We keep getting asked by chip fabs for a robot that carries 300 mm wafer cassettes between process tools: a battery vehicle with a six-axis collaborative arm on it. The fabs run the machines and pay for repairs themselves, so a dead battery or arm drive has to be swapped on the fab floor without stripping the robot. I expect 150 a year. We'd sell at about €75,000, so the build has to stay under €40,000.

The arm must carry 12 kg at the tool flange and reach 1.15 m from its own base axis. The tool flange is ISO 9409-1-50-4-M6, because fabs have their own tools. Cassettes weigh up to 9 kg and are taken by the SEMI E47.1 top flange, 142 mm square and 8 mm thick. A power cut must not drop one. The robot also carries cassettes on its deck, no higher than 700 mm. The vehicle without the arm fits in 950 x 620 mm, and the whole robot turns on the spot in a 1.1 m aisle. The raised floor takes 300 kg. It drives at 1.5 m/s, crosses 5 mm floor steps, and works an 8-hour shift on one charge from the fabs' 48 V docks. It's a clean room, so nothing may drip or shed over a cassette. People walk around it with no fences: ISO 3691-4 applies, and a 300 N shove on the side must not push the bodywork into a wheel.

We have mills, lathes, a router, welding, laser cutting, a press brake, saws, powder coating and printers in house. Outside we can get castings of all kinds, forgings, mouldings, extrusions, stampings, grinding, gears, plating and circuit boards.

# The design

## What the fab floor asks for

The arm sets the worst loads. At full stretch, 12 kg at the flange gives 12 × 9.81 × 1.29 = 152 N·m at the shoulder. With the arm's own weight I estimate 257 N·m with the tool pointing down and the wrist turned inward, and 297 N·m with the tool stretched out too. The vehicle must hold this against tipping, turn in 1.1 m and find room for a shift's energy.

## Turning in a 1.1 m aisle

| Choice | Option | Result |
|---|---|---|
| Drive | Driven wheels at one end, 320 mm from the middle | Far corner sweeps a 1.56 m circle: loses |
| | **Driven wheels at the middle, four castors** | 974 mm circle over the stop buttons |
| Suspension | Six wheels fixed to the chassis | A 5 mm step under a front castor lifts the drive wheel about 2.5 mm: loses |
| | **Drive wheel and front castor on a rocker** | Both stay down |
| Energy | One 48 V, 40 Ah pack | 1,920 Wh × 0.9 / 430 W = 4 h: loses |
| | **Two packs in parallel** | 3,840 Wh × 0.9 / 430 W = 8 h |

The body is 841 x 540 mm, or 860 x 562 mm over bumpers, key switch and latches.

## Keeping the drive wheels loaded

Each rocker pivots 120 mm ahead of the drive wheel and 200 mm behind the castor, so the wheel takes 200/320 = 62.5 % of the rocker's load. A 16 mm pin in a 25 mm hole limits the swing to 3.1 degrees each way. The rear castors, under the arm, are fixed to the chassis.

The wheels are 160 mm across, on 3,000 rpm servos with 15:1 gearboxes: 200 rpm, or 1.68 m/s. Speeding up 277 kg, two cassettes included, at 0.1 g, with an assumed 50 N of rolling drag, needs 322 N, or 13 N·m a wheel. The motors give 18 N·m continuously and 54 peak.

## Carrying 12 kg at arm's length

Every joint has a frameless motor, a 160:1 strain wave reducer, a crossed roller bearing and a spring brake. One joint size throughout would be simplest. But the large size's motor, reducer, roller bearing, brake and drive board weigh 1.7 kg more per joint, and three of those in the wrist add 5.2 × 9.81 × 1.145 = 58 N·m at the shoulder. Six different sizes would cost six sets of tooling and spares. I use two sizes, three joints of each, which serves the price aim and the fabs' spares shelf.

| | Base, shoulder, elbow | Three wrists |
|---|---|---|
| Estimated worst load | 297 N·m (shoulder) | 36 N·m |
| Motor through gear (65 % efficient) | 2.7 × 160 × 0.65 = 281 | 0.42 × 160 × 0.65 = 44 |
| Reducer, average / peak | 281 / 484 | 64 / 120 |
| Brake at joint | 2.4 × 160 = 384 | 0.4 × 160 = 64 |

The links measure 600 and 545 mm between axes. The upper tube is 80 mm across with a 3 mm wall. Where it enters its socket it is turned to 79.4 mm, and 484 N·m gives 40 MPa there, or about 120 at the cross pins' holes, against 240 at yield. The fatigue life of holes and bond has to be worked out. The base joint is drawn into its foot by twelve M6 screws on an 80 mm circle. The most loaded one sees 4 × 484 / (12 × 0.08) = 2.0 kN, against 8 kN of tightening.

The arm is bolted through the deck to a 19 mm aluminium plate on a welded tube frame, so its load doesn't depend on the thin shells.

## Taking a cassette without dropping it

Two jaws run on rods, moved by one left-and-right-hand screw. The screw is self-locking, so the grip survives a power cut, and the joint brakes close by springs. The ledges open to 150 mm, 4 mm clear of the flange on each side, and reach 7 mm under it. Nuts and bushes run dry, and a tray under the lid's slots catches their dust.

## Keeping the leads inside

Loose cables would rub and shed over the cassette. Two power cores and one bus cable run through the joints instead, side by side in bores of 17 and 9 mm with nylon liners; the last joint's bore takes only the bus cable. Only the wrist camera's short lead runs outside. These three leads have plugs of different shapes, so none enters another's socket.

## People on all sides

A laser scanner looks 135 degrees out of each end and a radar watches each flank. There are four stop buttons and four pressure-sensitive bumpers. With a cassette aboard the vehicle brakes at under 0.1 g, so from 1.5 m/s it needs more than 1.5²/(2 × 0.98) = 1.15 m. A steel guard stands outside each drive wheel, 4.6 mm from the axle screw's head, and another outside each castor. At 203 mm from the middle the castors would swing within 3 mm of unbacked 3 mm ABS. At 194 mm they clear their guards by 8 mm, which costs up to 259 × 9.81 × 0.009 = 23 N·m of hold against tipping.

For travel the upper arm leans 5 degrees further back than drawn. Without that the wrist would overhang the front bumper by about 40 mm; with it the wrist stays 11 mm behind the bumper's face, and the bumper touches first.

## Making 150 a year

| Pieces | Material | Process and what it asks |
|---|---|---|
| Chassis plates, rockers, guards | S235 | Laser-cut; tabs locate most chassis plates for welding; the castors' guards are bent round the body's corners |
| Cabinet frame | S235 tube | Sawn square, welded in a jig |
| Shells, doors, hatch | DC01, 1.5 mm | Laser and brake; the hatch stays flat |
| Joint housings, elbow | A356 | Sand-cast round a core, seats machined |
| Motor cases, flanges, link sockets | 6061, 7075 | Turned |
| Rotor shafts, clamp discs | 42CrMo4 | Turned |
| Link tubes | 6061 | Drawn tube, ends turned for bonding |
| Lower covers, light bands | ABS, acrylic | Flat sheet, corners bent hot |
| Joint caps, button cups | ABS | Moulded, with draft |
| Scanner bays | PA12 | Powder-printed |
| Gripper | 6061, 5052, acetal | Milled or laser-cut |
| Distribution board | FR4 | Etched and populated |

The price aim decides two of these. Housings are sand-cast, since 450 of each size a year don't repay a die and milling them from solid wastes most of the block. Covers are bent from sheet, which needs no large mould.

Motors, reducers, bearings, brakes, drives, castors, sensors, computers and batteries are bought.

## Building it and mending it

1. Weld the chassis; fit rockers, wheels, castors and sensors; close it with the top plate.
2. Add the frame, controls, shells and deck, then the batteries and lower covers.
3. Build each joint on the bench and join them from the foot outward, plugging the cables on the way.
4. Add gripper, camera and doors.

For repair, the side battery slides out level through the left door. The lower one slides out sideways once the rear cover is off. Joints come apart as modules at their radial screws, the base joint at its foot, and a joint's board lies under its cap and cable plate.

## Check against the brief

| Target | Verdict |
|---|---|
| 12 kg payload | To be tested at the 1.15 m asked for: up to 297 − 12 × 9.81 × 0.15 = 279 of 281 N·m on estimated masses, too thin to call met. **Missed** as a continuous load at full stretch: 297 N·m, within peak only. The arm controller keeps the flange within 1.15 m of the base axis when it carries 12 kg, which holds the shoulder to the 279 N·m above; if the weighed arm leaves that too thin, the large joint needs a stronger motor and reducer |
| 1.15 m reach | Met: 1.30 m |
| ISO tool flange, SEMI flange | Met: four M6 on 50 mm, 31.5 mm pilot; 9 mm grooves for the 8 mm flange, ledges 7 mm under it |
| No drop in a power cut | Met at rest: brakes hold 1.3 times the worst load, the screw locks. To be tested in mid-move. **Missed** on the moving deck, where nothing holds a cassette against the wheels' spring brakes |
| Deck up to 700 mm | Met: 628 mm, which leaves 72 mm for the nests |
| 950 x 620 mm | Met: 860 x 562 mm |
| 1.1 m turn | Met: 974 mm, folded arm included |
| 300 kg | To be weighed: 259 kg on estimates, or 277 kg with two cassettes. The nests must fit in the 23 kg left |
| 1.5 m/s | Met: 1.68 m/s |
| 5 mm steps | Not shown: from rest, a 75 mm castor needs a push of 0.58 times its load at a square edge. Work out whether the treads grip enough, then test; if not, it needs larger castors |
| 8 h at 48 V | To be tested: 8.0 h on an estimated 430 W, with no margin for ageing packs. There is hardly any room for larger packs, so denser cells must make up what age takes. Two rear contacts charge at 40 A; whether the fabs' docks fit them has to be asked |
| Nothing drips or sheds | To be tested once the gripper's slots have covers, against a cleanliness class that the fabs have yet to name |
| ISO 3691-4 | Not shown: needs a risk assessment, the stop circuits' performance levels, and tests of stopping and of the arm's contact forces |
| 300 N shove | Met at the drive wheels: taken as a strip 50 mm wide over 150 mm, the guard bends 0.6 mm of the 4.6 mm there. Met at the castors: taken as a strip 50 mm wide that stands 50 mm high on the floor plate, the guard bends 0.4 mm, and the plate's 5.7 mm web beneath it twists its top in by 0.4 mm more, of the 8 mm there |
| Floor-side repair | Met for the side battery and the joints' drive boards. Open for the lower battery, which needs the rear cover off, ten screws: ask the fabs whether they accept that. **Missed** for a whole joint, which comes out only once the arm beyond it is off; ask the fabs whether drawing its motor out at the cap, with the arm propped, is enough |
| €40,000 build | Not costed; two joint sizes, castings and bent covers serve it. Quotes, and shop hours for 150 a year, must come before release |

Weak spots, all still open:
- The large reducer is good for only 178 N·m at 2,000 rpm without a pause, so long moves with the arm loaded and far out need rests. How long has to be worked out from the fabs' work cycle.
- The weight holds an estimated 477 N·m against tipping, 1.6 times the stretched arm's load. A hard stop can bring the reducer's 484, so the arm controller has to cap it lower. In a power cut the joint brakes stop the arm without that cap; what they bring has to be worked out. The arm may stretch out with a load only when parked on a level floor. The safety controller bars travel with the arm out, and stretching with the wheels unbraked.
- The chassis rests on four supports, and one can go light on a twisted floor. If a drive wheel then keeps too little grip, the rear castors need a rocker across, locked whenever the arm is out, since a free one would cost hold against tipping.
- The deck has no nests, so controlled braking stays under 0.1 g with a cassette aboard; a power cut closes the wheels' spring brakes without that limit. It needs nests that hold a cassette through such a stop, tried from 1.5 m/s. How hard that stop is, what grips the cassette's base and how the cassettes stand clear of the arm's foot and the folded gripper have to be worked out first. The model below still lacks the nests, the denser cells and the covers for the gripper's slots, and can't be released without them.
- The jaws' slots in the gripper lid are open. The tray beneath them, fixed to the lid between the jaws, keeps the dry nuts' dust off the cassette, but the fingers' feet pass above it and can carry some dust beyond its ends. The slots need covers that move with the jaws, not in the model yet.

design.py (build123d, millimetres) builds the pieces and their assembly, and ends with product, the parts list, where each made piece names the folder of its shop programs. Its other words: bodies: what moves as one, the first standing still; joins: how the copies of a body hold; joints: a tree, each at 0 in the pose drawn; stops: copies that meet at the end of a range; couples: gears, screws, belts and cables; rolls: how it runs on the floor; cables: drawn only; order: each copy with the way it comes from, and how far; show: about six seconds of the product at work; along: threaded on before the wire is fixed; yearly: how many are made in a year; spec: the ratings, loads, sizes and flows of such a product; drives: what moves each axis; tools: tool points with their payload. Part 1 of 5:

FILE: design.py
"""Mobile manipulator for wafer cassettes: a differential-drive vehicle, a control cabinet and a six-axis collaborative arm."""

import math
from types import SimpleNamespace

from build123d import *


# ---------------------------------------------------------------- body
LENGTH, WIDTH, CORNER = 841, 540, 70
FLOOR_Z, BUMPER_TOP, BAND_Z, SHELL_Z, DECK_Z = 25, 55, 202, 232, 628
PLATE, TOP_T, SHEET, COVER_T = 9.53, 7.94, 1.52, 3
BUMPER_T, BUMPER_LEAD, LEAD_HOLE = 8, (392, 160, 46), 6
SEAM = 0.5  # the covers are halves that stop this short of the middle
END_X, SIDE_Y = LENGTH / 2 - COVER_T, WIDTH / 2 - COVER_T
NOTCH_W, NOTCH_TOP, NOTCH_R, NOTCH_T = 274, 74, 8, 6
SCAN_W, SCAN_DIP, SCAN_X = 220, 18, 375
CUP_HOLE, CUP_D, CUP_DEPTH, CUP_WALL = 74, 68, 26, 2  # a head stands 11 over its cup's rim, and 6 when latched
CUP_R = CUP_WALL / 2  # in the cup's inside corners; the outside ones have one wall more
BUTTON_HOLE, BUTTON_NOTCH = 22.3, (3.2, 24.1)  # IEC 60947-5-1 mounting hole; width of its notch, and height over both
LOW_STOP_Z, HIGH_STOP_Z = 158, 542
RESET_AT, RESET_ROOM = (-252, 102), 36
LAMP_AT, LAMP_D, LAMP_L, LAMP_HOLE, LAMP_ROOM = (RESET_AT[0], 42), 10, 22, 10.2, 18  # lights when a reset is due
BUTTON_D, BUTTON_L = 22, 26  # barrel of the flat buttons and the sounder
SONAR_Y, SONAR_D, SONAR_L = 63, 18, 16  # two ultrasonic sensors in the front notch
SWITCHES, SWITCH_PITCH, SWITCH_Z = ("Power button", "Mode switch", "Release button", "Sounder"), 60, 530  # a row in the rear wall; the release is for the wheels alone
ANTENNA, ANTENNA_AT = (5, 70, 20), (-150, 160)  # behind each plastic cover
RADAR, RADAR_Z, RADAR_HOLES, RADAR_EAR, RADAR_WAY, RADAR_PLUG = (60, 30, 72), 187, 76, 3, 14, 14  # one looks out through the plastic at each flank
CONTACT_Y, CONTACT_D, CONTACT_NECK, CONTACT_FLATS, CONTACT_STUD = 64, 22, 16, 12, 14  # charging contacts
CONTACT_SEAT, CONTACT_HOLE = NOTCH_T + 0.1, (CONTACT_NECK + 0.3, CONTACT_FLATS + 0.2, 2.5)  # the neck is longer than the plate is thick
CONTACT_WASHER, CONTACT_SPRING = (18, 6.4, 1.6), (14, 6.4, 1.5)  # ISO 7093, and DIN 6796 as the nut flattens it

# ---------------------------------------------------------------- chassis and running gear
BAY_Z, TOP_Z = FLOOR_Z + PLATE, SHELL_Z - TOP_T
BULKHEAD_X, WALL_Y, GUSSET_Y = 235, 188.5, 88
TAB, TAB_DEPTH, TAB_PLAY = 40, 8, 0.2
WALL_TAB_X, BULKHEAD_TAB_Y, GUSSET_TAB_X = (80, 190), 120, 330
WHEEL_D, WHEEL_W, TRACK, HUB_D, HUB_WEB, AXLE_D = 160, 40, 476, 140, 30, 20
AXLE_Z, WHEEL_Y = WHEEL_D / 2, (TRACK - WHEEL_W) / 2
KEY_W, KEY_L, KEY_SEAT, KEYWAY_TO = 6, 22, 3.5, 12.8  # DIN 6885 key on a 20 mm shaft
GEAR_PILOT, GEAR_PCD = 50, 70
ROCKER_Y, ROCKER_T, ROCKER_GAP = 195, 15.88, 4
PIVOT, PIVOT_D, BUSH_D, BUSH_T = (120, 100), 25, 28, 1.5
PIVOT_HUB_D, PIVOT_HUB_L, PIVOT_NECK = 42, 60, 36  # the load of wheel and castor falls within 4 of the middle between its two bushes
STOP, STOP_PIN, STOP_HOLE = (200, 125), 16, 25
SHIM_D, SHIM_T = 35, 2
CLIP_Y = ROCKER_Y + PIVOT_HUB_L + BUSH_T + SHIM_T + 0.1
CASTOR_X, CASTOR_Y, CASTOR_H, CASTOR_D, CASTOR_TRAIL = 320, 194, 100, 75, 22
WHEEL_WELL, CASTOR_WELL, WELL_R = WHEEL_D - 10, 2 * CASTOR_TRAIL + CASTOR_D + 15, 1.5  # openings in the floor plate, and the radius of the corners beside them
CASTOR_PLATE, CASTOR_HOLES = (100, 85, 4), (80, 60)
SHELF_TOP = CASTOR_H + PLATE
COVER_SCREW_Z, COVER_SCREW_Y, NOTCH_SCREW_Z = (80, 185), 60, (45, 65)
WALL_FACE = WALL_Y + PLATE / 2
GUARD_W, GUARD_T, GUARD_TOP = 164, 3.42, 190  # a steel plate outside each drive wheel backs the covers' seam and the bumpers' ends
CASTOR_GUARD_H, CASTOR_GUARD_END = 50, 390  # another outside each castor runs from the bulkhead to this x, round the corner
STAY_X, STAY_Z, STAY_W, STAY_TAB = 66, 180, 20, 12
SEAM_SCREW_X, SEAM_SCREW_Z = 14, (80, 155)
BATTERY_X, BATTERY, BATTERY_HOLES, BATTERY_PLUG_Z = -154, (140, 480, 156), (50, 502), 136
SIGNAL_DROP = 20  # a pack's signal socket lies so far under its power socket
SIDE_BATTERY_Y, SIDE_BATTERY = 145, (450, 210, 100)  # the second pack lies under the controls, across from the arm
SIDE_LUG_Y, SIDE_BATTERY_HOLES, SIDE_PLUG_Z = 206, (472, 56), 314  # its screws and sockets are next to the door
DRIVE_AT, DRIVE, DRIVE_HOLES, DRIVE_SOCKETS = (-20, -205), (220, 80, 42), (234, 56), (-65, 20, 90)
SCANNER_HOLES, EYE_X, EYE_Z, EYE_HOLES = (60, 94), 398, 53, 45
TOP_SCREWS = [(x, s * WALL_Y) for x in (-170, 0, 170) for s in (-1, 1)] + [(s * BULKHEAD_X, y) for y in (-110, 110) for s in (-1, 1)]
BAY_SCREWS = [(322, -45), (322, 45)]
GROMMET_D, GROMMETS = 50, [(-285, -60), (150, -128), (285, -60)]

# ---------------------------------------------------------------- cabinet
DECK_UNDER = DECK_Z - PLATE
DECK_THREAD, DECK_DRILLED = 5.6, 7.1  # depths of the deck's blind M4 holes; the drill's point stays well under the top face
DOOR_W, DOOR_GAP = 514, 1.5
DOOR_Z = SHELL_Z + DOOR_GAP  # a door reaches from the light band to the deck
HINGE_Z, HINGE_T, HINGE_HOLES = (330, 582), 5, (12, 16)
LATCH_X, LATCH_Z, LATCH_SCREWS = 204, 466, (25, 85)
HATCH_W, HATCH_H, HATCH_Z, HATCH_STUDS = 186, 212, 472, (166, 192)
FAN_Y, FAN_Z, FAN, FAN_HOLES = 100, 400, 120, 105
FLANGE, DOOR_FLANGE, BEND_R, RELIEF = 22, 16, 1.6, 2
END_FLANGE, SIDE_FLANGE = (-190, 190), (259, 340)
TUBE, TUBE_WALL, POST_X, POST_Y = 40, 3, 300, 218  # frame
ARM_PLATE_T, ARM_PLATE_X = 19.05, (-385, -205)
FRAME_TOP = DECK_UNDER - ARM_PLATE_T
RAIL_Z, RAIL_X, CROSS_RAIL_X = FRAME_TOP - TUBE / 2, (-355, POST_X + TUBE / 2), (-335, -225, POST_X)
POST_FOOT, POST_HOLES = (100, 52), 76
ARM_BOLTS = [(x, y) for x in CROSS_RAIL_X[:2] for y in (-170, -100, -20, 160)]
BAR_BOLTS = [(POST_X, y) for y in (-160, 160)]
ACCESS_HOLE, BUFFER_X, BUFFER_H = 15, 180, 30
PANEL_X, PANEL_T, PANEL_FLANGE, PANEL_R = (-250, 320), 2.66, 36, 3
PANEL_TOP, PANEL_SCREW_Y, PANEL_FEET = FRAME_TOP - TUBE - 0.8, 25, (-220, -50, 120, 290)
PANEL_WINDOW = (35, 296, 400, 70)
ROW_Z, CONTROL_FOOT = 360, 4  # the controls stand in one row on each face of the panel
JACK, JACK_H, JACK_PITCH, JACK_RISE = 13, 8, 20, 35  # their sockets; those on a front begin so far over its lower edge
RELEASE_AT, SELECTOR_AT = (-30, 62), (30, 62)  # the arm's brake release, on its controller behind the left door
BOARD, BOARD_AT, BOARD_HOLES, BOARD_POST = (150, 80, 1.6), (128, 440), (140, 70), 12
BOARD_LIFT = BOARD_POST - PANEL_T
BOARD_INLET, BOARD_OUTLETS = (-60, 12), [(-52 + 13 * k, -26) for k in range(9)]
# name: face of the panel, x, width, height, depth, sockets in a row, rows
CONTROLS = {
    "Main breaker": (-1, -220, 54, 90, 76, 3, 2),
    "First contactor": (-1, -163, 50, 70, 76, 3, 2),
    "Second contactor": (-1, -105, 50, 70, 76, 3, 2),
    "Branch breaker": (-1, -62, 24, 90, 76, 1, 2),
    "Converter": (-1, -15, 56, 125, 110, 2, 1),
    "Signal controller": (-1, 33, 36, 90, 110, 2, 3),
    "Safety controller": (-1, 260, 110, 100, 115, 4, 5),
    "Arm controller": (1, -115, 260, 175, 150, 6, 1),
    "Navigation computer": (1, 80, 75, 170, 140, 3, 3),
    "Vision computer": (1, 175, 75, 170, 140, 3, 3),
    "Network switch": (1, 270, 70, 130, 110, 4, 2),
}

# ---------------------------------------------------------------- arm
BASE_AT, SHOULDER_H = (-303, -135), 130
UPPER_ARM, FOREARM, ELBOW_OFFSET = 600, 545, 140
HEADING, UPPER_SLOPE, FORE_SLOPE, WRIST_SLOPE = 7, 71, -17, 37
FOOT_D, FOOT_T, FOOT_PCD, FOOT_BORE, FOOT_SINK, NECK_D = 200, 24, 168, 60, 14, 120
FOOT_TURN, FOOT_RECESS, BASE_SCREW, BASE_SCREWS = HEADING, 16, (6, 30), 12  # the base joint is bolted to the foot from below
ELBOW_REACH, ELBOW_THROAT, ELBOW_BELLY, ELBOW_WALLS, ELBOW_RIB = 92, 10, 54, (17, 6, 10), 14
SOCKET_FLOOR, SOCKET_COLLAR, SOCKET_L, LINK_WALL = 4, 10, 32, 3
LINK_SKIM, LINK_PILOT, GLUE_LINE = 0.6, 4, 0.15  # a tube's ends are turned so much under the stock size
LINK_PIN, LINK_PIN_Z = (6, 12), 18  # cross pins clock the sockets and back the bond
TOOL_L, TOOL_FACE, TOOL_PCD, TOOL_PILOT, TOOL_PORT_Z = 38, 63, 50, 31.5, -20  # ISO 9409-1-50-4-M6
FIT, BOND = 0.04, 0.06  # play of a finish-turned spigot in its H7 bore, and of a bonded seat
PRESS, DOWEL_PRESS, RING_PRESS = 0.03, 0.02, 0.01  # interference: in general, of a small dowel, of a thin bearing ring
DIAMOND_LAND, DIAMOND_WAIST = 0.25, 0.8  # a diamond pin's head, in diameters: the width of its two lands, and its width between them
DIAMOND_SHANK = 5  # the length of its round m6 shank, which ends below the face that it is pressed into
DIAMOND_PLAY = 0.02  # of its f7 lands in an H7 hole, which may then lie 0.04 nearer to the spigot or further off
NIP, BEARING_SHIM = 0.03, 0.2  # each ring of an output bearing stands proud of its seat, on a shim chosen to suit its measured width
FLOAT = 0.1  # end play of a bearing that floats
RING_SCREWS, EFFICIENCY, JOINT_RANGE = 12, 0.65, 175
PCB, PLUG_H, CABLE_PLATE_T, UPPER_STANDOFF, BRAKE_LEAD = 1.6, 6, 2, 10, 1.5
ENCODER_RIM, READER_H, MOTOR_RING_H, OUTPUT_RING_H, SET_SCREW = 2.5, 4.5, 6.3, 9, (2, 3)
BRAKE_HUB = 1  # a brake disc's hub stands so far off the end of the shaft's flat; braking moves it 0.2
CABLE_BEND = 3.3  # radius, in diameters


def joint_size(**sizes):
    """One size of joint. z runs from the housing's output face toward the cap, x along the branch. The inside is"""
    j = SimpleNamespace(**sizes)
    j.face = j.ring_t + 1  # the next link begins this far in front of the housing
    j.roller_seat = j.roller[2] + BEARING_SHIM - NIP
    j.cup_z = j.spline_z - j.cup_depth
    j.case_z = j.spline_z + j.spline_w
    j.front_z = j.case_z + 2
    j.nose_z = j.front_z - 2.9
    j.stack_z = j.front_z + j.front[2] + j.winding
    j.rear_z = j.stack_z + j.stack + 3
    j.case_end = j.stack_z + j.stack + j.winding + 3
    j.brake_z = j.rear_z + j.rear[2] + 1.5
    j.board_z = j.rim_z + j.standoff
    j.motor_ring_z, j.output_ring_z = j.board_z - READER_H, j.board_z + PCB + 0.5
    j.motor_ring_bore, j.output_ring_bore = j.rear[0] - 2.5, j.steady[0] - 0.5
    j.plate_z = j.board_z + PCB + UPPER_STANDOFF
    j.rebate = round(j.d - 2 * j.cap_wall - 0.56 * j.cord, 1)
    j.cord_seat = round(j.d - 2 * j.cap_wall - 1.5 * j.cord, 1)
    j.lead_hole = j.lead + 1
    j.rated, j.peak = (min(gear, round(motor * j.ratio * EFFICIENCY)) for gear, motor in zip(j.gear_torque, j.motor_torque))
    return j


LARGE = joint_size(
    name="Large", d=132, wall=6, length=131, top=155, cap_wall=2.5, cap_r=9, cord=1.5,
    branch_z=74, branch_d=104, branch_l=82, spigot=92, spigot_l=14, spigot_bore=68, radial=(5, 16), dowel=(6, 14), link_d=80,
    roller=(70, 100, 13), ring_t=6, ring_edge=3, ring_pcd=114, ring_screw=(4, 16), seal_d=100,
    size=32, pitch_d=81.3, spline_d=110, spline_z=41, spline_w=14, cup_depth=23.8, tie_pcd=100, tie=(5, 80),
    boss_d=52, boss_bore=26, boss_t=6.8, boss_pcd=40, boss_screw=(8, 25), washer_t=4, wave_screw=(3, 20),
    front=(40, 52, 7), rear=(30, 42, 7), steady=(20, 27, 4), shaft_bore=24, tube_bore=17,
    stator_d=85, stack=26, winding=5.5, gap_d=63, rotor_bore=51, rim=2.2, rim_z=110, boss_wall=4,
    brake_d=66, brake_h=14, brake_pcd=73, encoder_d=44, standoff=18, stud_room=1.5, groove_w=14, groove_x=51, wires=(4.2, 4.6), plug=6, lead=5.5, loop=14.5,
    ratio=160, motor_torque=(2.7, 7.5), gear_torque=(281, 484), speed=150)  # a reducer's limits: average load, and repeated peak
SMALL = joint_size(
    name="Small", d=82, wall=5, length=101, top=120, cap_wall=2, cap_r=5, cord=1,
    branch_z=54, branch_d=70, branch_l=52, spigot=58, spigot_l=11, spigot_bore=42, radial=(4, 12), dowel=(4, 12), link_d=60,
    roller=(40, 65, 10), ring_t=5, ring_edge=0.5, ring_pcd=73, ring_screw=(3, 12), seal_d=64,
    size=20, pitch_d=50.8, spline_d=70, spline_z=34, spline_w=7.5, cup_depth=21.3, tie_pcd=62, tie=(3, 55),
    boss_d=32, boss_bore=16, boss_t=4.3, boss_pcd=24, boss_screw=(5, 16), washer_t=3, wave_screw=(2, 10),
    front=(25, 37, 7), rear=(20, 32, 7), steady=(12, 18, 4), shaft_bore=15, tube_bore=9,
    stator_d=50, stack=14, winding=4, gap_d=35, rotor_bore=26, rim=1.6, rim_z=84, boss_wall=1.8,
    brake_d=35, brake_h=14, brake_pcd=42, encoder_d=26, standoff=15, stud_room=0, groove_w=10, groove_x=31.5, wires=(2.2, 3.2), plug=4.5, lead=3.5, loop=9.6,
    ratio=160, motor_torque=(0.42, 1.2), gear_torque=(64, 120), speed=180)
ROOT = SimpleNamespace(name="Root", branch_d=78, spigot=64, spigot_l=22, spigot_bore=44, radial=(6, 16), dowel=(6, 14), link_d=SMALL.link_d)  # the forearm's, in the elbow
FOOT_H = SHOULDER_H - LARGE.branch_z - LARGE.face
ELBOW_H = ELBOW_OFFSET - LARGE.branch_z - LARGE.face
UPPER_TUBE_L = UPPER_ARM - 2 * (LARGE.branch_l + SOCKET_FLOOR)
FORE_TUBE_L = FOREARM - ELBOW_REACH - SMALL.branch_l - 2 * SOCKET_FLOOR

# ---------------------------------------------------------------- gripper: z out of the tool face, jaws along y
ADAPTER_PIN_SEAT = 5.4  # depth of the blind hole that holds the diamond pin captive
ADAPTER, CAMERA_X, CAMERA, CAMERA_HOLES = (100, 98, 8), 70, (44, 44, 50), (34, 34)
HAND, HAND_POCKET, HAND_FLOOR = (72, 132, 42), (62, 118), 6
HAND_HOLES, LID_HOLES, MOTOR_HOLES = (52, 82), (60, 123), (26, 10)
HAND_END = ADAPTER[2] + HAND[2]
GRIP_MOTOR, LEAD_NUT_D, LEAD_WAY, LENS_HOLE = (35, 20), 12, 12, 25
TRAY, TRAY_WALL, TRAY_POST_X = (43, 113, 2.5), 1.5, 12  # width, length and depth of the dust tray under the lid's slots
SCREW_Z = ADAPTER[2] + HAND_FLOOR + GRIP_MOTOR[0] / 2
ROD_X, ROD_D, JAW_Y, JAW_T, JAW_STROKE, LEAD = 22, 6, 24, 12.7, 30, 1  # JAW_Y: a jaw's outer face, shut
TONGUE, TONGUE_END, FINGER_HOLES = 26, 53, 14
FINGER_T, FINGER_W, FINGER_END = 4.76, 72, 108
FINGER_ROOT, FINGER_CRANK, FINGER_R = 34, 36, 6
# SEMI E47.1 robotic flange of a 300 mm FOUP: 142 square, 8 thick at most, a notch in the middle of each side. The ledges open to 150
CARRIER_FLANGE = (142, 8)
PAD_H, PAD_T, PAD_LEDGE, LEDGE_T, PAD_LEAD_IN, PAD_HOLES, PAD_KEY = 20, 8, 7, 6, 1.5, 44, 8
PAD_GROOVE = CARRIER_FLANGE[1] + 1
GROOVE_Z = FINGER_END - LEDGE_T - PAD_GROOVE / 2
GRIP_OPEN, GRIP_HOLD = (360 * travel / LEAD for travel in (JAW_STROKE, CARRIER_FLANGE[0] / 2 + PAD_T - FINGER_CRANK - JAW_Y))  # degrees of the lead screw

# ---------------------------------------------------------------- metric screws
PITCH = {2: 0.4, 3: 0.5, 4: 0.7, 5: 0.8, 6: 1, 8: 1.25, 10: 1.5}
TAP_DRILL = {2: 1.6, 3: 2.5, 4: 3.3, 5: 4.2, 6: 5, 8: 6.8, 10: 8.5}
CLEAR = {2: 2.4, 3: 3.4, 4: 4.5, 5: 5.5, 6: 6.6, 8: 9, 10: 11}
CAP_HEAD = {2: (3.8, 1.5), 3: (5.5, 2.5), 4: (7, 3), 5: (8.5, 4), 6: (10, 5), 8: (13, 6), 10: (16, 8)}
SMALL_KEY = {3: 2, 4: 2.5, 5: 3, 6: 4, 8: 5}
NUT = {4: (7, 3.2), 6: (10, 5.2)}
CLINCH_HOLE, STANDOFF_HOLE = 5.4, 4.2  # self-clinching M4 nut and M3 standoff
WASHER, SEALING_WASHER = (9, 4.3, 0.8), (7, 3.2, 0.5)
SLACK_HOLE = 5  # for M4, where bends lie between the holes
EDGE_BREAK = 0.3  # on the cut edges of pieces too large to tumble: brushed on shells and doors, routed on floor plate, top plate and deck
SUNK = 0.4  # a countersunk head lies this far under a round face

UP = (Align.CENTER, Align.CENTER, Align.MIN)
DOWN = (Align.CENTER, Align.CENTER, Align.MAX)
FLIP = Rot(180, 0, 0)
ENDS = (Location(), Rot(0, 0, 180))  # front and rear


# ================================================================ patterns and features
def ring(pcd, count, z=0, start=None, flip=False):
    """Places on a bolt circle, heads up, or down if flipped. They straddle the x axis unless a start angle is given."""
    start = 180 / count if start is None else start
    return [Rot(0, 0, start + 360 * k / count) * Pos(pcd / 2, 0, z) * (FLIP if flip else Location()) for k in range(count)]


def grid(spacing, z=0, at=(0, 0), flip=False):
    """Places at the corners of a rectangle; a spacing of 0 gives a pair."""
    xs, ys = (sorted({centre - size / 2, centre + size / 2}) for centre, size in zip(at, spacing))
    return [Pos(x, y, z) * (FLIP if flip else Location()) for x in xs for y in ys]


def radial(d, z):
    """Eight places round a cylinder, heads outward."""
    return [place * Rot(0, 90, 0) for place in ring(d, 8, z)]


def facing(point, way):
    return Plane(point, z_dir=way).location


def within(frame, places):
    return [frame * place for place in places]


def half_section(*corners):
    """Half the section of a turned piece from (diameter, z) or (diameter, z, chamfer)."""
    points, outline = [Vector(c[0] / 2, c[1]) for c in corners], []
    for k, corner in enumerate(corners):
        neighbours = (points[k - 1], points[(k + 1) % len(points)])
        outline += [points[k] + (n - points[k]).normalized() * corner[2] for n in neighbours] if len(corner) > 2 else [points[k]]
    with BuildSketch(Plane.XZ) as section:
        with BuildLine():
            Polyline(*outline, close=True)
        make_face()
    return section.sketch


def sleeve(outer, inner, z0, z1, mode=Mode.ADD):
    revolve(half_section((inner, z0), (outer, z0), (outer, z1), (inner, z1)), Axis.Z, mode=mode)


def block(x, y, z, mode=Mode.ADD):
    """A box between the limits x, y and z."""
    with Locations((sum(x) / 2, sum(y) / 2, sum(z) / 2)):
        Box(abs(x[1] - x[0]), abs(y[1] - y[0]), abs(z[1] - z[0]), mode=mode)


def drilled(places, d, depth):
    with Locations(*places):
        Cylinder(d / 2, depth, align=DOWN, mode=Mode.SUBTRACT)


def tapped(places, d, depth):
    """Blind threads, drilled three pitches deeper."""
    drilled(places, d, depth)
    drilled(places, TAP_DRILL[d], depth + 3 * PITCH[d])


def pointed(place, d, depth):
    """A blind hole with the drill's point."""
    drilled([place], d, depth)
    with Locations(place * Pos(0, 0, -depth)):
        Cone(0, d / 2, 0.3 * d, align=DOWN, mode=Mode.SUBTRACT)


def countersunk(places, d, depth):
    """Holes for ISO 10642 screws."""
    head = 2.24 * d
    drilled(places, CLEAR[d], depth)
    with Locations(*[place * Pos(0, 0, 1) for place in places]):
        Cone(d / 2, head / 2 + 1, (head - d) / 2 + 1, align=DOWN, mode=Mode.SUBTRACT)


def socket_screws(j, outer):
    return radial(outer - 2 * SUNK, -j.spigot_l / 2)


def dowel_place(j):
    """On a socket's floor, at the middle of the pin that clocks the spigot; the floors of its two holes hold it captive."""
    return Pos((j.spigot + j.spigot_bore) / 4, 0, -j.spigot_l)


def base_screws(z):
    """Round the middle of the base spigot's end face, heads down."""
    return ring((LARGE.spigot + LARGE.spigot_bore) / 2, BASE_SCREWS, z, flip=True)


def spigot_holes(j, mouth, axial=False):
    """A spigot's threads, radial or in its end face, and the seat of its dowel"""
    if axial:
        tapped(within(mouth, base_screws(-j.spigot_l)), BASE_SCREW[0], FOOT_RECESS + BASE_SCREW[1] - FOOT_H + j.spigot_l + 2)
    else:
        drilled(within(mouth, radial(j.spigot, -j.spigot_l / 2)), j.radial[0], (j.spigot - j.spigot_bore) / 2 + 1)
    pointed(mouth * dowel_place(j) * FLIP, j.dowel[0] - DOWEL_PRESS, j.dowel[1] / 2)


def socket(j, mouth, outer=None):
    """The bore that takes a spigot, with its lead-in, its dowel hole and, from an outer diameter, its radial screw holes"""
    drilled([mouth], j.spigot, j.spigot_l)
    pointed(mouth * dowel_place(j), j.dowel[0], j.dowel[1] / 2)
    with Locations(mouth):
        Cone(j.spigot / 2 - 0.5, j.spigot / 2 + 1, 1.5, align=(Align.CENTER, Align.CENTER, Align.CENTER), mode=Mode.SUBTRACT)
    if outer:
        countersunk(within(mouth, socket_screws(j, outer)), j.radial[0], (outer - j.spigot) / 2 + 1)


def threads(places, d, depth, male=False, pitch=None):
    return [{"male": male, "d": d, "pitch": pitch or PITCH[d], "from": list(p.position), "to": list((p * Pos(0, 0, -depth)).position)} for p in places]


# ================================================================ standard parts
def make_screw(kind, d, length):
    with BuildPart() as screw:
        tip = ((0, -length), (d, -length, min(0.1 * d, 0.6)))
        if kind == "Cap":
            top, key = d, CAP_HEAD[d][1]
            revolve(half_section(*tip, (d, 0), (CAP_HEAD[d][0], 0), (CAP_HEAD[d][0], top, 0.1 * d), (0, top)), Axis.Z)
        elif kind == "Button":
            top, key = 0.55 * d, SMALL_KEY[d]
            head = 14 if d == 8 else 1.9 * d
            revolve(half_section(*tip, (d, 0), (head, 0), (head, 0.15 * top), (0.9 * head, 0.4 * top), (0.45 * head, top), (0, top)), Axis.Z)
        else:
            top, key = 0, SMALL_KEY[d]
            revolve(half_section(*tip, (d, -0.62 * d), (2.24 * d, 0), (0, 0)), Axis.Z)
        with BuildSketch(Plane.XY.offset(top)):
            RegularPolygon(key / 2, 6, major_radius=False)
        extrude(amount=-0.45 * d, mode=Mode.SUBTRACT)
    return screw.part


def make_set_screw():
    d, length = SET_SCREW
    with BuildPart() as screw:
        revolve(half_section((0, -length), (d, -length, 0.25 * d), (d, 0, 0.1 * d), (0, 0)), Axis.Z)
        with BuildSketch():
            RegularPolygon(0.225 * d, 6, major_radius=False)
        extrude(amount=-0.6 * d, mode=Mode.SUBTRACT)
    return screw.part


def make_nut(d):
    with BuildPart() as nut:
        with BuildSketch():
            RegularPolygon(NUT[d][0] / 2, 6, major_radius=False)
            Circle(d / 2, mode=Mode.SUBTRACT)
        extrude(amount=NUT[d][1])
    return nut.part


def make_pin(d, length):
    with BuildPart() as pin:
        revolve(half_section((0, 0), (d, 0, 0.1 * d), (d, length, 0.1 * d), (0, length)), Axis.Z)
    return pin.part


def make_diamond_pin(d, length):
    """The round shank is pressed in. The head, at z = 0, bears on two lands at +y and -y and is relieved along x, toward the spigot that it clocks"""
    with BuildPart() as pin:
        head, reach = d - DIAMOND_PLAY, length - DIAMOND_SHANK
        revolve(half_section((0, 0), (head, 0, 0.1 * d), (head, reach), (d, reach), (d, length, 0.1 * d), (0, length)), Axis.Z)
        with BuildSketch():
            Circle(d)
            side = [(DIAMOND_LAND * d / 2, -d / 2), (DIAMOND_WAIST * d / 2, 0), (DIAMOND_LAND * d / 2, d / 2), (0, 0.6 * d)]
            Polygon(*side, *[(-x, -y) for x, y in side], align=None, mode=Mode.SUBTRACT)
        extrude(amount=reach, mode=Mode.SUBTRACT)
    return pin.part


def make_plain_ring(outer, inner, height):
    with BuildPart() as plain:
        sleeve(outer, inner, 0, height)
    return plain.part


def make_bearing_ring(size, outer, split=0.32):
    bore, outside, width = size
    race = bore + split * (outside - bore)
    with BuildPart() as bearing:
        if outer:
            revolve(half_section((race + 0.4, 0), (outside, 0, 0.3), (outside, width, 0.3), (race + 0.4, width)), Axis.Z)
        else:
            revolve(half_section((bore, 0, 0.3), (race, 0), (race, width), (bore, width, 0.3)), Axis.Z)
    return bearing.part


def make_clinch_nut():
    with BuildPart() as nut:
        revolve(half_section((4, -0.9), (CLINCH_HOLE, -0.9), (CLINCH_HOLE, 0), (7.9, 0), (7.9, 2), (4, 2)), Axis.Z)
    return nut.part


STANDOFF_M = 3  # both threads, major diameter
STANDOFF_PITCH = 0.5  # thread pitch
STANDOFF_STUD = 6  # stud length
STANDOFF_AF = 5.5  # width across flats
STANDOFF_DEPTH = 6  # female thread depth


def make_standoff(length):
    with BuildPart() as standoff:
        Cylinder(0.59 * STANDOFF_AF, length, align=UP)
        chamfer(standoff.edges().filter_by(GeomType.CIRCLE), 0.08 * STANDOFF_AF)  # turned ends, which cut the hexagon's corners
        with BuildSketch():
            RegularPolygon(STANDOFF_AF / 2, 6, major_radius=False, rotation=30)
        extrude(amount=length, mode=Mode.INTERSECT)
        with Locations((0, 0, length)):
            Cylinder(STANDOFF_M / 2, STANDOFF_DEPTH, align=DOWN, mode=Mode.SUBTRACT)  # female thread, at its major diameter
        Cylinder(STANDOFF_M / 2 - 0.65 * STANDOFF_PITCH, 1.5 * STANDOFF_PITCH, align=DOWN)  # undercut
        with Locations((0, 0, -1.5 * STANDOFF_PITCH)):
            Cylinder(STANDOFF_M / 2, STANDOFF_STUD - 1.5 * STANDOFF_PITCH, align=DOWN)  # stud
        chamfer(standoff.edges().group_by(Axis.Z)[0], 0.6 * STANDOFF_PITCH)
    return standoff.part


CIRCLIP_T = 1.2  # ring thickness
CIRCLIP_LUG = 4.4  # height of the lugs, across the ring
CIRCLIP_B = 3  # ring's width opposite the gap
CIRCLIP_HOLE = 2  # plier holes
CIRCLIP_WIDE = 4  # width of a lug, along the ring
CIRCLIP_GROOVE = 23.9  # groove diameter
CIRCLIP_GAP = 4.2  # gap between the lugs, fitted


def make_circlip():
    inner = CIRCLIP_GROOVE / 2  # it sits on the groove's floor
    across = CIRCLIP_GAP / 2 + CIRCLIP_WIDE / 2  # from the middle to a plier hole
    with BuildPart() as clip:
        with BuildSketch() as flat:
            with Locations((0, 0.2 * CIRCLIP_B)):
                Circle(inner + 0.8 * CIRCLIP_B)  # off centre: the ring thins towards its lugs
            with Locations((-across, -0.6 * inner), (across, -0.6 * inner)):
                Rectangle(CIRCLIP_WIDE, inner + CIRCLIP_LUG, align=(Align.CENTER, Align.MAX))
            Circle(inner + CIRCLIP_LUG, mode=Mode.INTERSECT)
            Circle(inner, mode=Mode.SUBTRACT)
            Rectangle(CIRCLIP_GAP, inner + 2 * CIRCLIP_LUG, align=(Align.CENTER, Align.MAX), mode=Mode.SUBTRACT)
            fillet(flat.vertices(), 0.15 * CIRCLIP_B)
            down = math.sqrt((inner + CIRCLIP_LUG - CIRCLIP_HOLE) ** 2 - across**2)
            with Locations((-across, -down), (across, -down)):
                Circle(CIRCLIP_HOLE / 2, mode=Mode.SUBTRACT)  # for the pliers
        extrude(amount=CIRCLIP_T)
    return clip.part


BUSH_L = 21.5  # length in all, flange included
BUSH_FLANGE = 35  # flange diameter
BUSH_CH = 1.2  # length of the lead-in outside


def make_rocker_bush():
    with BuildPart() as bush:
        with Locations((0, 0, BUSH_T - BUSH_L)):
            Cylinder(BUSH_D / 2, BUSH_L, align=UP)
        chamfer(bush.edges().filter_by(GeomType.CIRCLE).sort_by(Axis.Z)[0], BUSH_CH, BUSH_CH * math.tan(math.radians(30)), reference=bush.faces().filter_by(GeomType.CYLINDER)[0])
        Cylinder(BUSH_FLANGE / 2, BUSH_T, align=UP)
        Cylinder(PIVOT_D / 2, 3 * BUSH_L, mode=Mode.SUBTRACT)
        rims = bush.edges().filter_by(GeomType.CIRCLE)
        chamfer(rims.group_by(Axis.Z)[-1].sort_by(SortBy.RADIUS)[0], 0.3 * BUSH_T)
        fillet(rims.group_by(Axis.Z)[-1].sort_by(SortBy.RADIUS)[-1], 0.2 * BUSH_T)
    return bush.part


JAW_BUSH_OD = 10  # outside diameter
JAW_BUSH_L = 16  # length
JAW_BUSH_CH = 0.3  # chamfers


def make_jaw_bush():
    with BuildPart() as bush:
        Cylinder(JAW_BUSH_OD / 2, JAW_BUSH_L, align=UP)
        Cylinder(ROD_D / 2, 3 * JAW_BUSH_L, mode=Mode.SUBTRACT)
        chamfer(bush.edges().filter_by(GeomType.CIRCLE), JAW_BUSH_CH)
    return bush.part


ESTOP_D = 22  # threaded body in the hole
ESTOP_COLLAR = 29.5  # collar diameter
ESTOP_COLLAR_H = 11  # collar height
ESTOP_HEAD = 40  # mushroom head diameter
ESTOP_HEAD_H = 19  # head height
ESTOP_RISE = 39  # head's top above the panel, without a key
ESTOP_TRAVEL = 5  # travel to the latch
ESTOP_PANEL = 2  # panel thickness that it is drawn for
ESTOP_MAX_PANEL = 5  # thickest panel
ESTOP_NUT = 29  # fixing ring diameter
ESTOP_NUT_H = 6  # fixing ring height
ESTOP_DEEP = 47  # depth behind the panel's front, without solder tabs
ESTOP_BLOCK_W = 10  # width of one contact block
ESTOP_BLOCK_L = 38  # length of the contact blocks
ESTOP_BLOCKS = 2  # contact blocks side by side
ESTOP_SCREW = 5.5  # head of a terminal screw, turned from behind


def make_stop_button_body():
    with BuildPart() as body:
        Cylinder(ESTOP_COLLAR / 2, ESTOP_COLLAR_H, align=UP)
        fillet(body.edges().group_by(Axis.Z)[-1], 1.2)
        Cylinder(ESTOP_D / 2, ESTOP_MAX_PANEL + ESTOP_NUT_H + 2, rotation=(180, 0, 0), align=UP)
        block((-1.5, 1.5), (0, ESTOP_D / 2 + 1.7), (0.2 - ESTOP_PANEL, 0))  # lug against turning
        with Locations((0, 0, ESTOP_COLLAR_H)):
            Cylinder(0.41 * ESTOP_D + 0.15, 2 * ESTOP_TRAVEL + 2, mode=Mode.SUBTRACT)  # the head's stem slides here
    return body.part


def make_stop_button_head():
    with BuildPart() as head:
        with Locations((0, 0, ESTOP_RISE - ESTOP_HEAD_H / 2)):
            Cylinder(ESTOP_HEAD / 2, ESTOP_HEAD_H)
        fillet(head.edges().group_by(Axis.Z)[-1], 0.5 * ESTOP_HEAD_H)
        fillet(head.edges().group_by(Axis.Z)[0], 1.5)
        with Locations((0, 0, ESTOP_COLLAR_H - 0.8)):
            Cylinder(0.41 * ESTOP_D, ESTOP_RISE - ESTOP_COLLAR_H - 2, align=UP)
        with BuildSketch(Plane.XY.offset(ESTOP_RISE)):  # arrows that show the way to turn
            for a in (0, 120, 240):
                SlotArc(CenterArc((0, 0), 0.19 * ESTOP_HEAD, a, 60), 0.035 * ESTOP_HEAD)
                with Locations(Location((0.19 * ESTOP_HEAD * math.cos(math.radians(a)), 0.19 * ESTOP_HEAD * math.sin(math.radians(a)), 0), (0, 0, a + 30))):
                    RegularPolygon(0.07 * ESTOP_HEAD, 3)
        extrude(amount=-0.7, mode=Mode.SUBTRACT)
    return head.part


def make_stop_button_nut():
    with BuildPart() as nut:
        with Locations((0, 0, -ESTOP_PANEL - ESTOP_NUT_H / 2)):
            Cylinder(ESTOP_NUT / 2, ESTOP_NUT_H)
            with PolarLocations(ESTOP_NUT / 2, 12):
                Cylinder(0.05 * ESTOP_NUT, ESTOP_NUT_H, mode=Mode.SUBTRACT)
            Cylinder(ESTOP_D / 2, ESTOP_NUT_H, mode=Mode.SUBTRACT)
    return nut.part


def make_stop_button_contacts():
    top = -ESTOP_MAX_PANEL - ESTOP_NUT_H - 2
    with BuildPart() as contacts:
        with Locations((0, 0, top - 3)):
            Box(ESTOP_COLLAR, ESTOP_COLLAR, 6)  # coupling on the body's end
        fillet(contacts.edges().filter_by(Axis.Z), 2)
        with Locations((0, 0, (top - 6 - ESTOP_DEEP) / 2)):
            with GridLocations(ESTOP_BLOCK_W, 0, ESTOP_BLOCKS, 1):
                Box(ESTOP_BLOCK_W - 0.3, ESTOP_BLOCK_L, ESTOP_DEEP + top - 6)
        with GridLocations(ESTOP_BLOCK_W, ESTOP_BLOCK_L, ESTOP_BLOCKS, 2):
            with Locations((0, 0, 8 - ESTOP_DEEP)):
                Box(4.5, 12, 4.5, mode=Mode.SUBTRACT)  # the wire goes in at the block's end
        with GridLocations(ESTOP_BLOCK_W, ESTOP_BLOCK_L - 10, ESTOP_BLOCKS, 2):
            with Locations((0, 0, -ESTOP_DEEP)):
                Cylinder(ESTOP_SCREW / 2 + 0.5, 6, mode=Mode.SUBTRACT)
            with Locations((0, 0, 2.2 - ESTOP_DEEP)):
                Cylinder(ESTOP_SCREW / 2, 2.4)  # terminal screw, sunk
            with Locations((0, 0, 1 - ESTOP_DEEP)):
                Box(ESTOP_SCREW, 1, 1.6, mode=Mode.SUBTRACT)
    return contacts.part


KEYSW_BEZEL = 30  # bezel diameter
KEYSW_RIM = 9  # bezel height above the panel
KEYSW_FACE = 19  # diameter of the turning part in the bezel
KEYSW_DRAWN = 45  # keyway as drawn, left of upright
KEYSW_BLOCKS = 2  # contact blocks, side by side
KEYSW_DEPTH = 45  # depth behind the panel's front, without wires


def make_mode_switch():
    with BuildPart() as head:
        Cylinder(KEYSW_BEZEL / 2, KEYSW_RIM, align=UP)
        chamfer(head.edges().group_by(Axis.Z)[-1], 1.5)
        Cylinder(BUTTON_D / 2, 16, align=DOWN)  # M22 barrel through the panel
        block((-1.5, 1.5), (0, BUTTON_D / 2 + 1.7), (-0.8 * SHEET, 0))  # lug that sits in the hole's notch
        drilled([Pos(0, 0, KEYSW_RIM)], KEYSW_FACE + 0.1, KEYSW_RIM - 2)  # pocket for the turning part
        drilled([Pos(0, 0, -2)], 16, 14)
    return head.part


def make_mode_switch_nut():
    with BuildPart() as nut:
        with Locations((0, 0, -SHEET - 2.5)):
            Cylinder(14.3, 5)
            Cylinder(BUTTON_D / 2, 5, mode=Mode.SUBTRACT)
            with PolarLocations(14.6, 12):
                Cylinder(1.2, 5, mode=Mode.SUBTRACT)  # grips for the ring spanner
    return nut.part


def make_mode_switch_lock():
    with BuildPart() as lock:
        revolve(half_section((0, 2), (KEYSW_FACE, 2), (KEYSW_FACE, KEYSW_RIM + 1.5, 0.6), (0, KEYSW_RIM + 1.5)), Axis.Z)
        with Locations((0, 0, KEYSW_RIM)):
            Box(2, 8, KEYSW_RIM, rotation=(0, 0, KEYSW_DRAWN), mode=Mode.SUBTRACT)
    return lock.part


def make_mode_switch_contacts():
    deep = KEYSW_DEPTH - 20
    with BuildPart() as contacts:
        with Locations((0, 0, -16)):
            Box(30, 34, 8)  # carrier, clamped on the barrel
        drilled([Pos(0, 0, -12)], BUTTON_D, 4)
        with Locations((0, 0, -20 - deep / 2)), GridLocations(20, 1, KEYSW_BLOCKS, 1):
            Box(9.8, 40, deep)
        with Locations((0, 0, -KEYSW_DEPTH)), GridLocations(20, 30, KEYSW_BLOCKS, 2):
            Cylinder(3.3, 8, mode=Mode.SUBTRACT)
        with Locations((0, 0, 3 - KEYSW_DEPTH)), GridLocations(20, 30, KEYSW_BLOCKS, 2):
            Cylinder(2.9, 2)  # terminal screws
            with Locations((0, 0, -1)):
                Box(5, 0.8, 1.2, mode=Mode.SUBTRACT)
        with Locations((0, 0, 8 - KEYSW_DEPTH)), GridLocations(20, 40, KEYSW_BLOCKS, 2):
            Box(5, 8, 4, mode=Mode.SUBTRACT)  # wire entries
    return contacts.part


LUG_HOLE = 6.4  # hole in the palm
LUG_B = 10  # palm width
LUG_T = 1.7  # palm thickness
LUG_PALM = 8  # from the hole to the end of the flat palm
LUG_END = 22  # from the hole to the tube's mouth
LUG_TUBE = 5.5  # tube diameter
LUG_INNER = 3.8  # tube bore
LUG_BARREL = 8  # tube length for the crimp


def make_cable_lug():
    with BuildPart() as lug:
        with BuildSketch():
            Circle(LUG_B / 2)
            Rectangle(LUG_PALM + 0.1, LUG_B, align=(Align.MIN, Align.CENTER))
            Circle(LUG_HOLE / 2, mode=Mode.SUBTRACT)
        extrude(amount=LUG_T)
        with BuildSketch(Plane.YZ.offset(LUG_PALM)):  # the flat palm opens into the tube
            with Locations((0, LUG_T / 2)):
                RectangleRounded(LUG_B, LUG_T, 0.2 * LUG_T)
        with BuildSketch(Plane.YZ.offset(LUG_END - LUG_BARREL)):
            with Locations((0, LUG_TUBE / 2)):
                RectangleRounded(LUG_TUBE, LUG_TUBE, LUG_TUBE / 2 - 0.02)  # as good as round
        loft()
        mouth = facing((LUG_END, 0, LUG_TUBE / 2), (1, 0, 0))
        with Locations(mouth):
            Cylinder(LUG_TUBE / 2, LUG_BARREL, align=DOWN)
        drilled([mouth], LUG_INNER, LUG_BARREL)
    return lug.part


# ================================================================ joints: pieces that are made
def branch_mouth(j):
    return Pos(j.branch_l, 0, j.branch_z) * Rot(0, 90, 0)


def housing_skin(j, stock=0):
    """Barrel and branch with their blend."""
    with BuildPart() as skin:
        with Locations((0, 0, -stock)):
            Cylinder(j.d / 2, j.length + 5 + 2 * stock, align=UP, rotation=(0, 0, 180))
        with BuildSketch(Plane.YZ):
            with Locations((0, j.branch_z)):
                Circle(j.branch_d / 2)
        extrude(amount=j.branch_l + stock)
        fillet(skin.edges().filter_by(GeomType.BSPLINE), 4)
    return skin.part


def housing_room(j, stock=0):
    """The cored room: reducer chamber, spline seat, electronics bay, and the cable window into the branch."""
    seat_end, bay = j.case_z + 5, j.d - 2 * j.wall
    chamber, seat = j.pitch_d + 3.2 - 2 * stock, j.spline_d - 2 * stock
    with BuildPart() as room:
        with BuildSketch(Plane.YZ):
            with Locations((0, j.branch_z)):
                Circle(j.spigot / 2 - 4)
        extrude(amount=j.branch_l + 10 * stock)
        block((0, j.branch_l - j.spigot_l), (-j.d, j.d), (0, seat_end + 2), Mode.SUBTRACT)
        revolve(half_section((0, -10 * stock), (chamber, -10 * stock), (chamber, j.spline_z + stock), (seat, j.spline_z + stock), (seat, seat_end - 3),
                             (j.spline_d, seat_end), (bay, seat_end + 8), (bay, j.length + 5 + 10 * stock), (0, j.length + 5 + 10 * stock)).rotate(Axis.Z, 180), Axis.Z)
    return room.part


def housing(j):
    outside, width = j.roller[1], j.roller_seat
    groove = j.length + 1.5
    with BuildPart() as casting:
        add(housing_skin(j))
        add(housing_room(j), mode=Mode.SUBTRACT)
        revolve(half_section((0, 0), (outside + 1, 0), (outside, 0.5), (outside, width), (outside - 6, width), (outside - 6, width + 2), (0, width + 2)), Axis.Z, mode=Mode.SUBTRACT)
        sleeve(j.d + 12, j.rebate, j.length, j.length + 5, Mode.SUBTRACT)
        sleeve(j.d, j.cord_seat, groove, groove + j.cord + 0.5, Mode.SUBTRACT)
        socket(j, branch_mouth(j), j.branch_d)
        tapped(ring(j.ring_pcd, RING_SCREWS, flip=True), j.ring_screw[0], j.ring_screw[1] - j.ring_t + 1.5)
        tapped(ring(j.tie_pcd, 12, j.spline_z), j.tie[0], j.tie[1] - j.rim_z + j.spline_z + 1.5)
    return casting.part


def bearing_ring(j):
    """Clamps the output bearing's outer ring and carries the seal."""
    with BuildPart() as clamp:
        revolve(half_section((j.seal_d, -j.ring_t, 0.3), (j.d, -j.ring_t, j.ring_edge), (j.d, 0, 0.5), (j.spigot + 1, 0), (j.spigot + 1, 3 - j.ring_t), (j.seal_d, 3 - j.ring_t)), Axis.Z)
        countersunk(ring(j.ring_pcd, RING_SCREWS, -j.ring_t, flip=True), j.ring_screw[0], j.ring_t)
    return clamp.part


def output_flange(j, axial=False):
    journal, end, nose = j.roller[0], j.roller_seat, -j.face - j.spigot_l
    spigot, pilot = j.spigot - FIT, j.boss_bore - FIT
    with BuildPart() as flange:
        revolve(half_section((j.spigot_bore, nose, 0.5), (spigot, nose, 0.8), (spigot, -1, 0.3), (journal + 8, -1), (journal + 8, 0), (journal, 0), (journal, end, 0.5), (pilot, end),
                             (pilot, j.cup_z + 2, 0.4), (j.tube_bore, j.cup_z + 2), (j.tube_bore, 3 - j.face, 1), (j.spigot_bore, 3 - j.face)), Axis.Z)
        drilled(ring(j.boss_pcd, 8, end), j.boss_screw[0], end + j.face)  # tapped through; thread locker seals them
        spigot_holes(j, Pos(0, 0, -j.face), axial)
    return flange.part


def clamp_disc(j):
    """Clamps the output bearing's inner ring, and seats the flexspline."""
    face = j.roller_seat + NIP
    with BuildPart() as disc:
        revolve(half_section((j.boss_bore, face, 0.5), (j.roller[0] + 8, face, 0.3), (j.roller[0] + 8, j.cup_z - 0.7), (j.boss_d, j.cup_z - 0.7), (j.boss_d, j.cup_z), (j.boss_bore, j.cup_z)), Axis.Z)
        drilled(ring(j.boss_pcd, 8, j.cup_z), CLEAR[j.boss_screw[0]], 10)
    return disc.part


def cable_tube(j):
    """Its flange clamps the flexspline; its tail runs in a sealed bearing in the rotor, shields the cables and carries the output encoder's ring."""
    seat, shoulder, end = j.cup_z + j.boss_t, j.nose_z - 0.5, j.output_ring_z + OUTPUT_RING_H
    root, journal, tail = j.steady[0] + 1.5, j.steady[0] - FIT / 2, j.output_ring_bore - FIT
    with BuildPart() as tube:
        revolve(half_section((j.tube_bore, seat - 2), (j.boss_bore - FIT, seat - 2, 0.4), (j.boss_bore - FIT, seat), (j.boss_d + 2, seat, 0.3), (j.boss_d + 2, seat + j.washer_t, 0.3), (root, seat + j.washer_t),
                             (root, shoulder), (journal, shoulder), (journal, j.output_ring_z), (tail, j.output_ring_z), (tail, end, 0.3), (j.tube_bore, end)), Axis.Z)
        drilled(ring(j.boss_pcd, 8, seat + j.washer_t), CLEAR[j.boss_screw[0]], j.washer_t)
    return tube.part


def cable_groove(j):
    with BuildSketch() as groove:
        with Locations((j.groove_x + 1.5 + 10, 0)):
            SlotCenterToCenter(20, j.groove_w)
    return groove.sketch


def stud_reliefs(j):
    """Where the standoffs' studs come through the rear flange, the motor case gives them room"""
    return ring(j.tie_pcd, 3, j.case_end) if j.stud_room else []


def motor_case(j):
    outside, seat, floor = j.spline_d - FIT, j.front[1] - RING_PRESS, j.front_z + j.front[2] - 1
    ledge = j.stator_d - j.rim
    with BuildPart() as case:
        revolve(half_section((seat - 3, j.case_z + 0.6), (j.pitch_d + 2.2, j.case_z + 0.6), (j.pitch_d + 2.2, j.case_z), (outside, j.case_z, 0.6), (outside, j.case_end, 0.3),
                             (j.stator_d + BOND, j.case_end, 0.5), (j.stator_d + BOND, j.stack_z), (ledge, j.stack_z), (ledge, floor), (seat, floor, 0.4), (seat, j.front_z), (seat - 3, j.front_z)), Axis.Z)
        drilled(ring(j.tie_pcd, 12, j.case_end), CLEAR[j.tie[0]], j.case_end)
        for where in stud_reliefs(j):
            pointed(where, CLEAR[STANDOFF_M], j.stud_room)
        extrude(cable_groove(j), amount=j.top, mode=Mode.SUBTRACT)
    return case.part


def wave_screws(j, z):
    return ring((j.front[0] + j.steady[1]) / 2, 4, z, flip=True)

def rotor_shaft(j):
    front, rear, seat = j.front[0], j.rear[0], j.rotor_bore - BOND
    nose, shoulder, collar, tail = j.nose_z, j.front_z + j.front[2], j.stack_z - 2, j.motor_ring_z
    pocket, floor, end = j.steady[1], nose + j.steady[2], tail + MOTOR_RING_H
    with BuildPart() as shaft:
        revolve(half_section((j.shaft_bore, floor + 0.5), (pocket - 2, floor + 0.5), (pocket - 2, floor), (pocket - RING_PRESS, floor), (pocket - RING_PRESS, nose, 0.3),
                             (front + RING_PRESS, nose, 0.4), (front + RING_PRESS, shoulder), (front + 3, shoulder), (front + 3, shoulder + 0.8), (j.rotor_bore + 4, shoulder + 0.8),
                             (j.rotor_bore + 4, collar), (seat, collar), (seat, j.rear_z - 1, 0.5), (rear + 3, j.rear_z - 1), (rear + 3, j.rear_z), (rear + RING_PRESS, j.rear_z), (rear + RING_PRESS, j.brake_z - 1),
                             (rear - 0.4, j.brake_z), (rear - 0.4, tail), (j.motor_ring_bore - FIT, tail), (j.motor_ring_bore - FIT, end, 0.3), (j.shaft_bore, end)), Axis.Z)
        block((rear / 2 - 1.2, rear), (-rear, rear), (j.brake_z, tail), Mode.SUBTRACT)  # the flat that turns the brake disc runs on past its hub
        tapped(wave_screws(j, nose), j.wave_screw[0], j.wave_screw[1] - nose + j.spline_z + 0.8)
    return shaft.part


def motor_lead(j, z=0):
    """Where the motor's lead rises; x points to its socket."""
    return ring(j.brake_pcd, 1, z, 90)[0] * Rot(0, 0, 90)


def brake_lead(j):
    return ring(j.brake_d - 3, 1, 0, 210)[0]


def rear_flange(j):
    outside, seat, spigot = j.spline_d - FIT, j.rear[1], j.case_end - 2
    boss, dish, floor = seat + 2 * j.boss_wall, j.brake_pcd + 9, j.rear_z + j.rear[2] + FLOAT
    with BuildPart() as flange:
        revolve(half_section((seat, j.rear_z, 0.4), (boss, j.rear_z), (boss, spigot), (j.stator_d, spigot, 0.4), (j.stator_d, j.case_end), (outside, j.case_end, 0.3), (outside, j.rim_z, 0.3),
                             (dish, j.rim_z, 0.4), (dish, j.brake_z), (seat - 3, j.brake_z), (seat - 3, floor), (seat, floor)), Axis.Z)
        drilled(ring(j.tie_pcd, 12, j.rim_z), CLEAR[j.tie[0]], 20)
        drilled(ring(j.tie_pcd, 3, j.rim_z) + ring(j.brake_pcd, 3, j.brake_z, 30), 3, 20)  # M3: standoffs and brake
        drilled([motor_lead(j, j.brake_z)], j.lead_hole, 20)
        extrude(cable_groove(j), amount=j.top, mode=Mode.SUBTRACT)
    return flange.part


def cable_plate(j):
    """A ring on the standoffs, with a bridge that the cables' loop is tied to."""
    with BuildPart() as plate:
        with BuildSketch():
            with Locations((-j.loop, 0)):
                Rectangle(5, j.d)
            Circle(j.tie_pcd / 2, mode=Mode.INTERSECT)
        extrude(amount=CABLE_PLATE_T)
        sleeve(j.tie_pcd + 9, j.tie_pcd - 9, 0, CABLE_PLATE_T)
        drilled(ring(j.tie_pcd, 3, CABLE_PLATE_T), CLEAR[3], CABLE_PLATE_T)
    return plate.part


def cap_form(j, inset=0):
    """The cap's outside, or with its wall as inset the room in it; 1.5 degrees of draft."""
    with BuildPart() as form:
        height = j.top - j.length - inset
        with Locations((0, 0, j.length)):
            Cone(j.d / 2 - inset + bool(inset) * 0.1, j.d / 2 - inset + bool(inset) * 0.1 - height * math.tan(math.radians(1.5)), height, align=UP)
        fillet(form.edges().sort_by(Axis.Z)[-1], j.cap_r - inset)
    return form.part


def cap(j):
    foot = j.plate_z + CABLE_PLATE_T
    with BuildPart() as cover:
        add(cap_form(j))
        add(cap_form(j, j.cap_wall), mode=Mode.SUBTRACT)
        with Locations(*ring(j.tie_pcd, 3, foot)):  # screw wells
            Cone(5.3, 5.6, j.top - foot - j.cap_wall + 0.8, align=UP)
        with Locations(*ring(j.tie_pcd, 3, foot + 2)):
            Cone(3.8, 4.1, j.top - foot, align=UP, mode=Mode.SUBTRACT)
        drilled(ring(j.tie_pcd, 3, foot + 2), CLEAR[3], 2)
    return cover.part


def link_pins(j):
    """The outer ends of a socket's two cross pins, just under its cone."""
    d = j.link_d + 6 + (j.branch_d - j.link_d - 6) * (SOCKET_L - LINK_PIN_Z - LINK_PIN[0] / 2) / (SOCKET_L - SOCKET_COLLAR)
    return [place * Rot(0, 90, 0) for place in ring(d, 2, LINK_PIN_Z)]


def tube_socket(j):
    """Bonded and pinned on a link tube's end, which a short land centres; its spigot enters a branch."""
    nose, seat, land = 0.2 - j.spigot_l, j.link_d - LINK_SKIM, SOCKET_FLOOR + LINK_PILOT
    with BuildPart() as collar:
        revolve(half_section((j.spigot_bore, nose, 0.5), (j.spigot - FIT, nose, 0.8), (j.spigot - FIT, 0), (j.branch_d, 0, 0.5), (j.branch_d, SOCKET_COLLAR), (j.link_d + 6, SOCKET_L),
                             (seat + 2 * GLUE_LINE, SOCKET_L, 0.5), (seat + 2 * GLUE_LINE, land + 0.5), (seat + BOND, land), (seat + BOND, SOCKET_FLOOR), (j.spigot_bore, SOCKET_FLOOR, 0.5)), Axis.Z)
        spigot_holes(j, Location())
        drilled([facing((0, j.branch_d / 2, LINK_PIN_Z), (0, 1, 0))], LINK_PIN[0] - DOWEL_PRESS, j.branch_d)
    return collar.part


def make_large_housing():
    return housing(LARGE)


def make_small_housing():
    return housing(SMALL)


def make_large_bearing_ring():
    return bearing_ring(LARGE)


def make_small_bearing_ring():
    return bearing_ring(SMALL)


def make_base_output_flange():
    return output_flange(LARGE, axial=True)


def make_large_output_flange():
    return output_flange(LARGE)


def make_small_output_flange():
    return output_flange(SMALL)


def make_large_clamp_disc():
    return clamp_disc(LARGE)


def make_small_clamp_disc():
    return clamp_disc(SMALL)


def make_large_cable_tube():
    return cable_tube(LARGE)


def make_small_cable_tube():
    return cable_tube(SMALL)


def make_large_motor_case():
    return motor_case(LARGE)


def make_small_motor_case():
    return motor_case(SMALL)


def make_large_rotor_shaft():
    return rotor_shaft(LARGE)


def make_small_rotor_shaft():
    return rotor_shaft(SMALL)


def make_large_rear_flange():
    return rear_flange(LARGE)


def make_small_rear_flange():
    return rear_flange(SMALL)


def make_large_cable_plate():
    return cable_plate(LARGE)


def make_small_cable_plate():
    return cable_plate(SMALL)


def make_large_cap():
    return cap(LARGE)


def make_small_cap():
    return cap(SMALL)


def make_large_tube_socket():
    return tube_socket(LARGE)


def make_small_tube_socket():
    return tube_socket(SMALL)


def make_root_tube_socket():
    return tube_socket(ROOT)


# ================================================================ joints: bought parts
def shim_size(j, outer):
    """Bore and outside of the shim under one ring of the output bearing."""
    return (j.roller[1] - 6, j.roller[1] - 0.2) if outer else (j.roller[0] + 0.2, j.roller[0] + 8)


def make_bearing_shim(j, outer):
    bore, outside = shim_size(j, outer)
    return make_plain_ring(outside, bore, BEARING_SHIM)


def make_circular_spline(j):
    with BuildPart() as spline:
        revolve(half_section((j.pitch_d + 0.2, 0), (j.spline_d, 0, 0.7), (j.spline_d, j.spline_w, 0.7), (j.pitch_d + 0.2, j.spline_w)), Axis.Z)
        drilled(ring(j.tie_pcd, 12, j.spline_w), j.tie[0] + 0.5, j.spline_w)
    return spline.part


def make_flexspline(j):
    d, end = j.pitch_d - 0.4, j.cup_depth + j.spline_w
    with BuildPart() as cup:
        revolve(half_section((j.boss_bore, 0), (j.boss_d, 0), (j.boss_d, 0.4), (d - 0.8, 0.4, 2.5), (d - 0.8, j.cup_depth - 1), (d, j.cup_depth), (d, end), (d - 2.4, end),
                             (d - 2.4, 1.2, 2), (j.boss_d, 1.2), (j.boss_d, j.boss_t), (j.boss_bore, j.boss_t, 0.4)), Axis.Z)
        drilled(ring(j.boss_pcd, 8, j.boss_t), CLEAR[j.boss_screw[0]], j.boss_t)
    return cup.part


def make_wave_generator(j):
    bore = j.steady[1] - 2
    d, race, hub, face, end = j.pitch_d - 3.2, 0.82 * j.pitch_d, j.front[0] + 3.5, j.spline_w - 0.3, j.front_z - j.spline_z
    with BuildPart() as plug:
        revolve(half_section((bore, 0), (d, 0, 0.5), (d, face), (race + 4, face), (race + 4, face - 2), (race - 4, face - 2), (race - 4, face), (hub, face), (hub, end),
                             (j.front[0], end), (j.front[0], end - 3), (bore, end - 3)), Axis.Z)
        drilled(wave_screws(j, 0), CLEAR[j.wave_screw[0]], end)
    return plug.part


def make_stator(j):
    with BuildPart() as stator:
        outer, inner = j.stator_d - 2 * j.rim, j.gap_d + 2.6
        revolve(half_section((inner, -j.winding, 1), (outer, -j.winding, 1), (outer, j.stack + j.winding, 1), (inner, j.stack + j.winding, 1)), Axis.Z)
        with Locations(*ring((outer + inner) / 2, 18, j.stack / 2, 0)):
            Box(outer - inner, 1, j.stack + 2 * j.winding, mode=Mode.SUBTRACT)  # between the coils
        sleeve(j.stator_d, j.gap_d, 0, j.stack)
        chamfer(stator.edges().filter_by(GeomType.CIRCLE).group_by(SortBy.RADIUS)[-1], 0.3)
    return stator.part
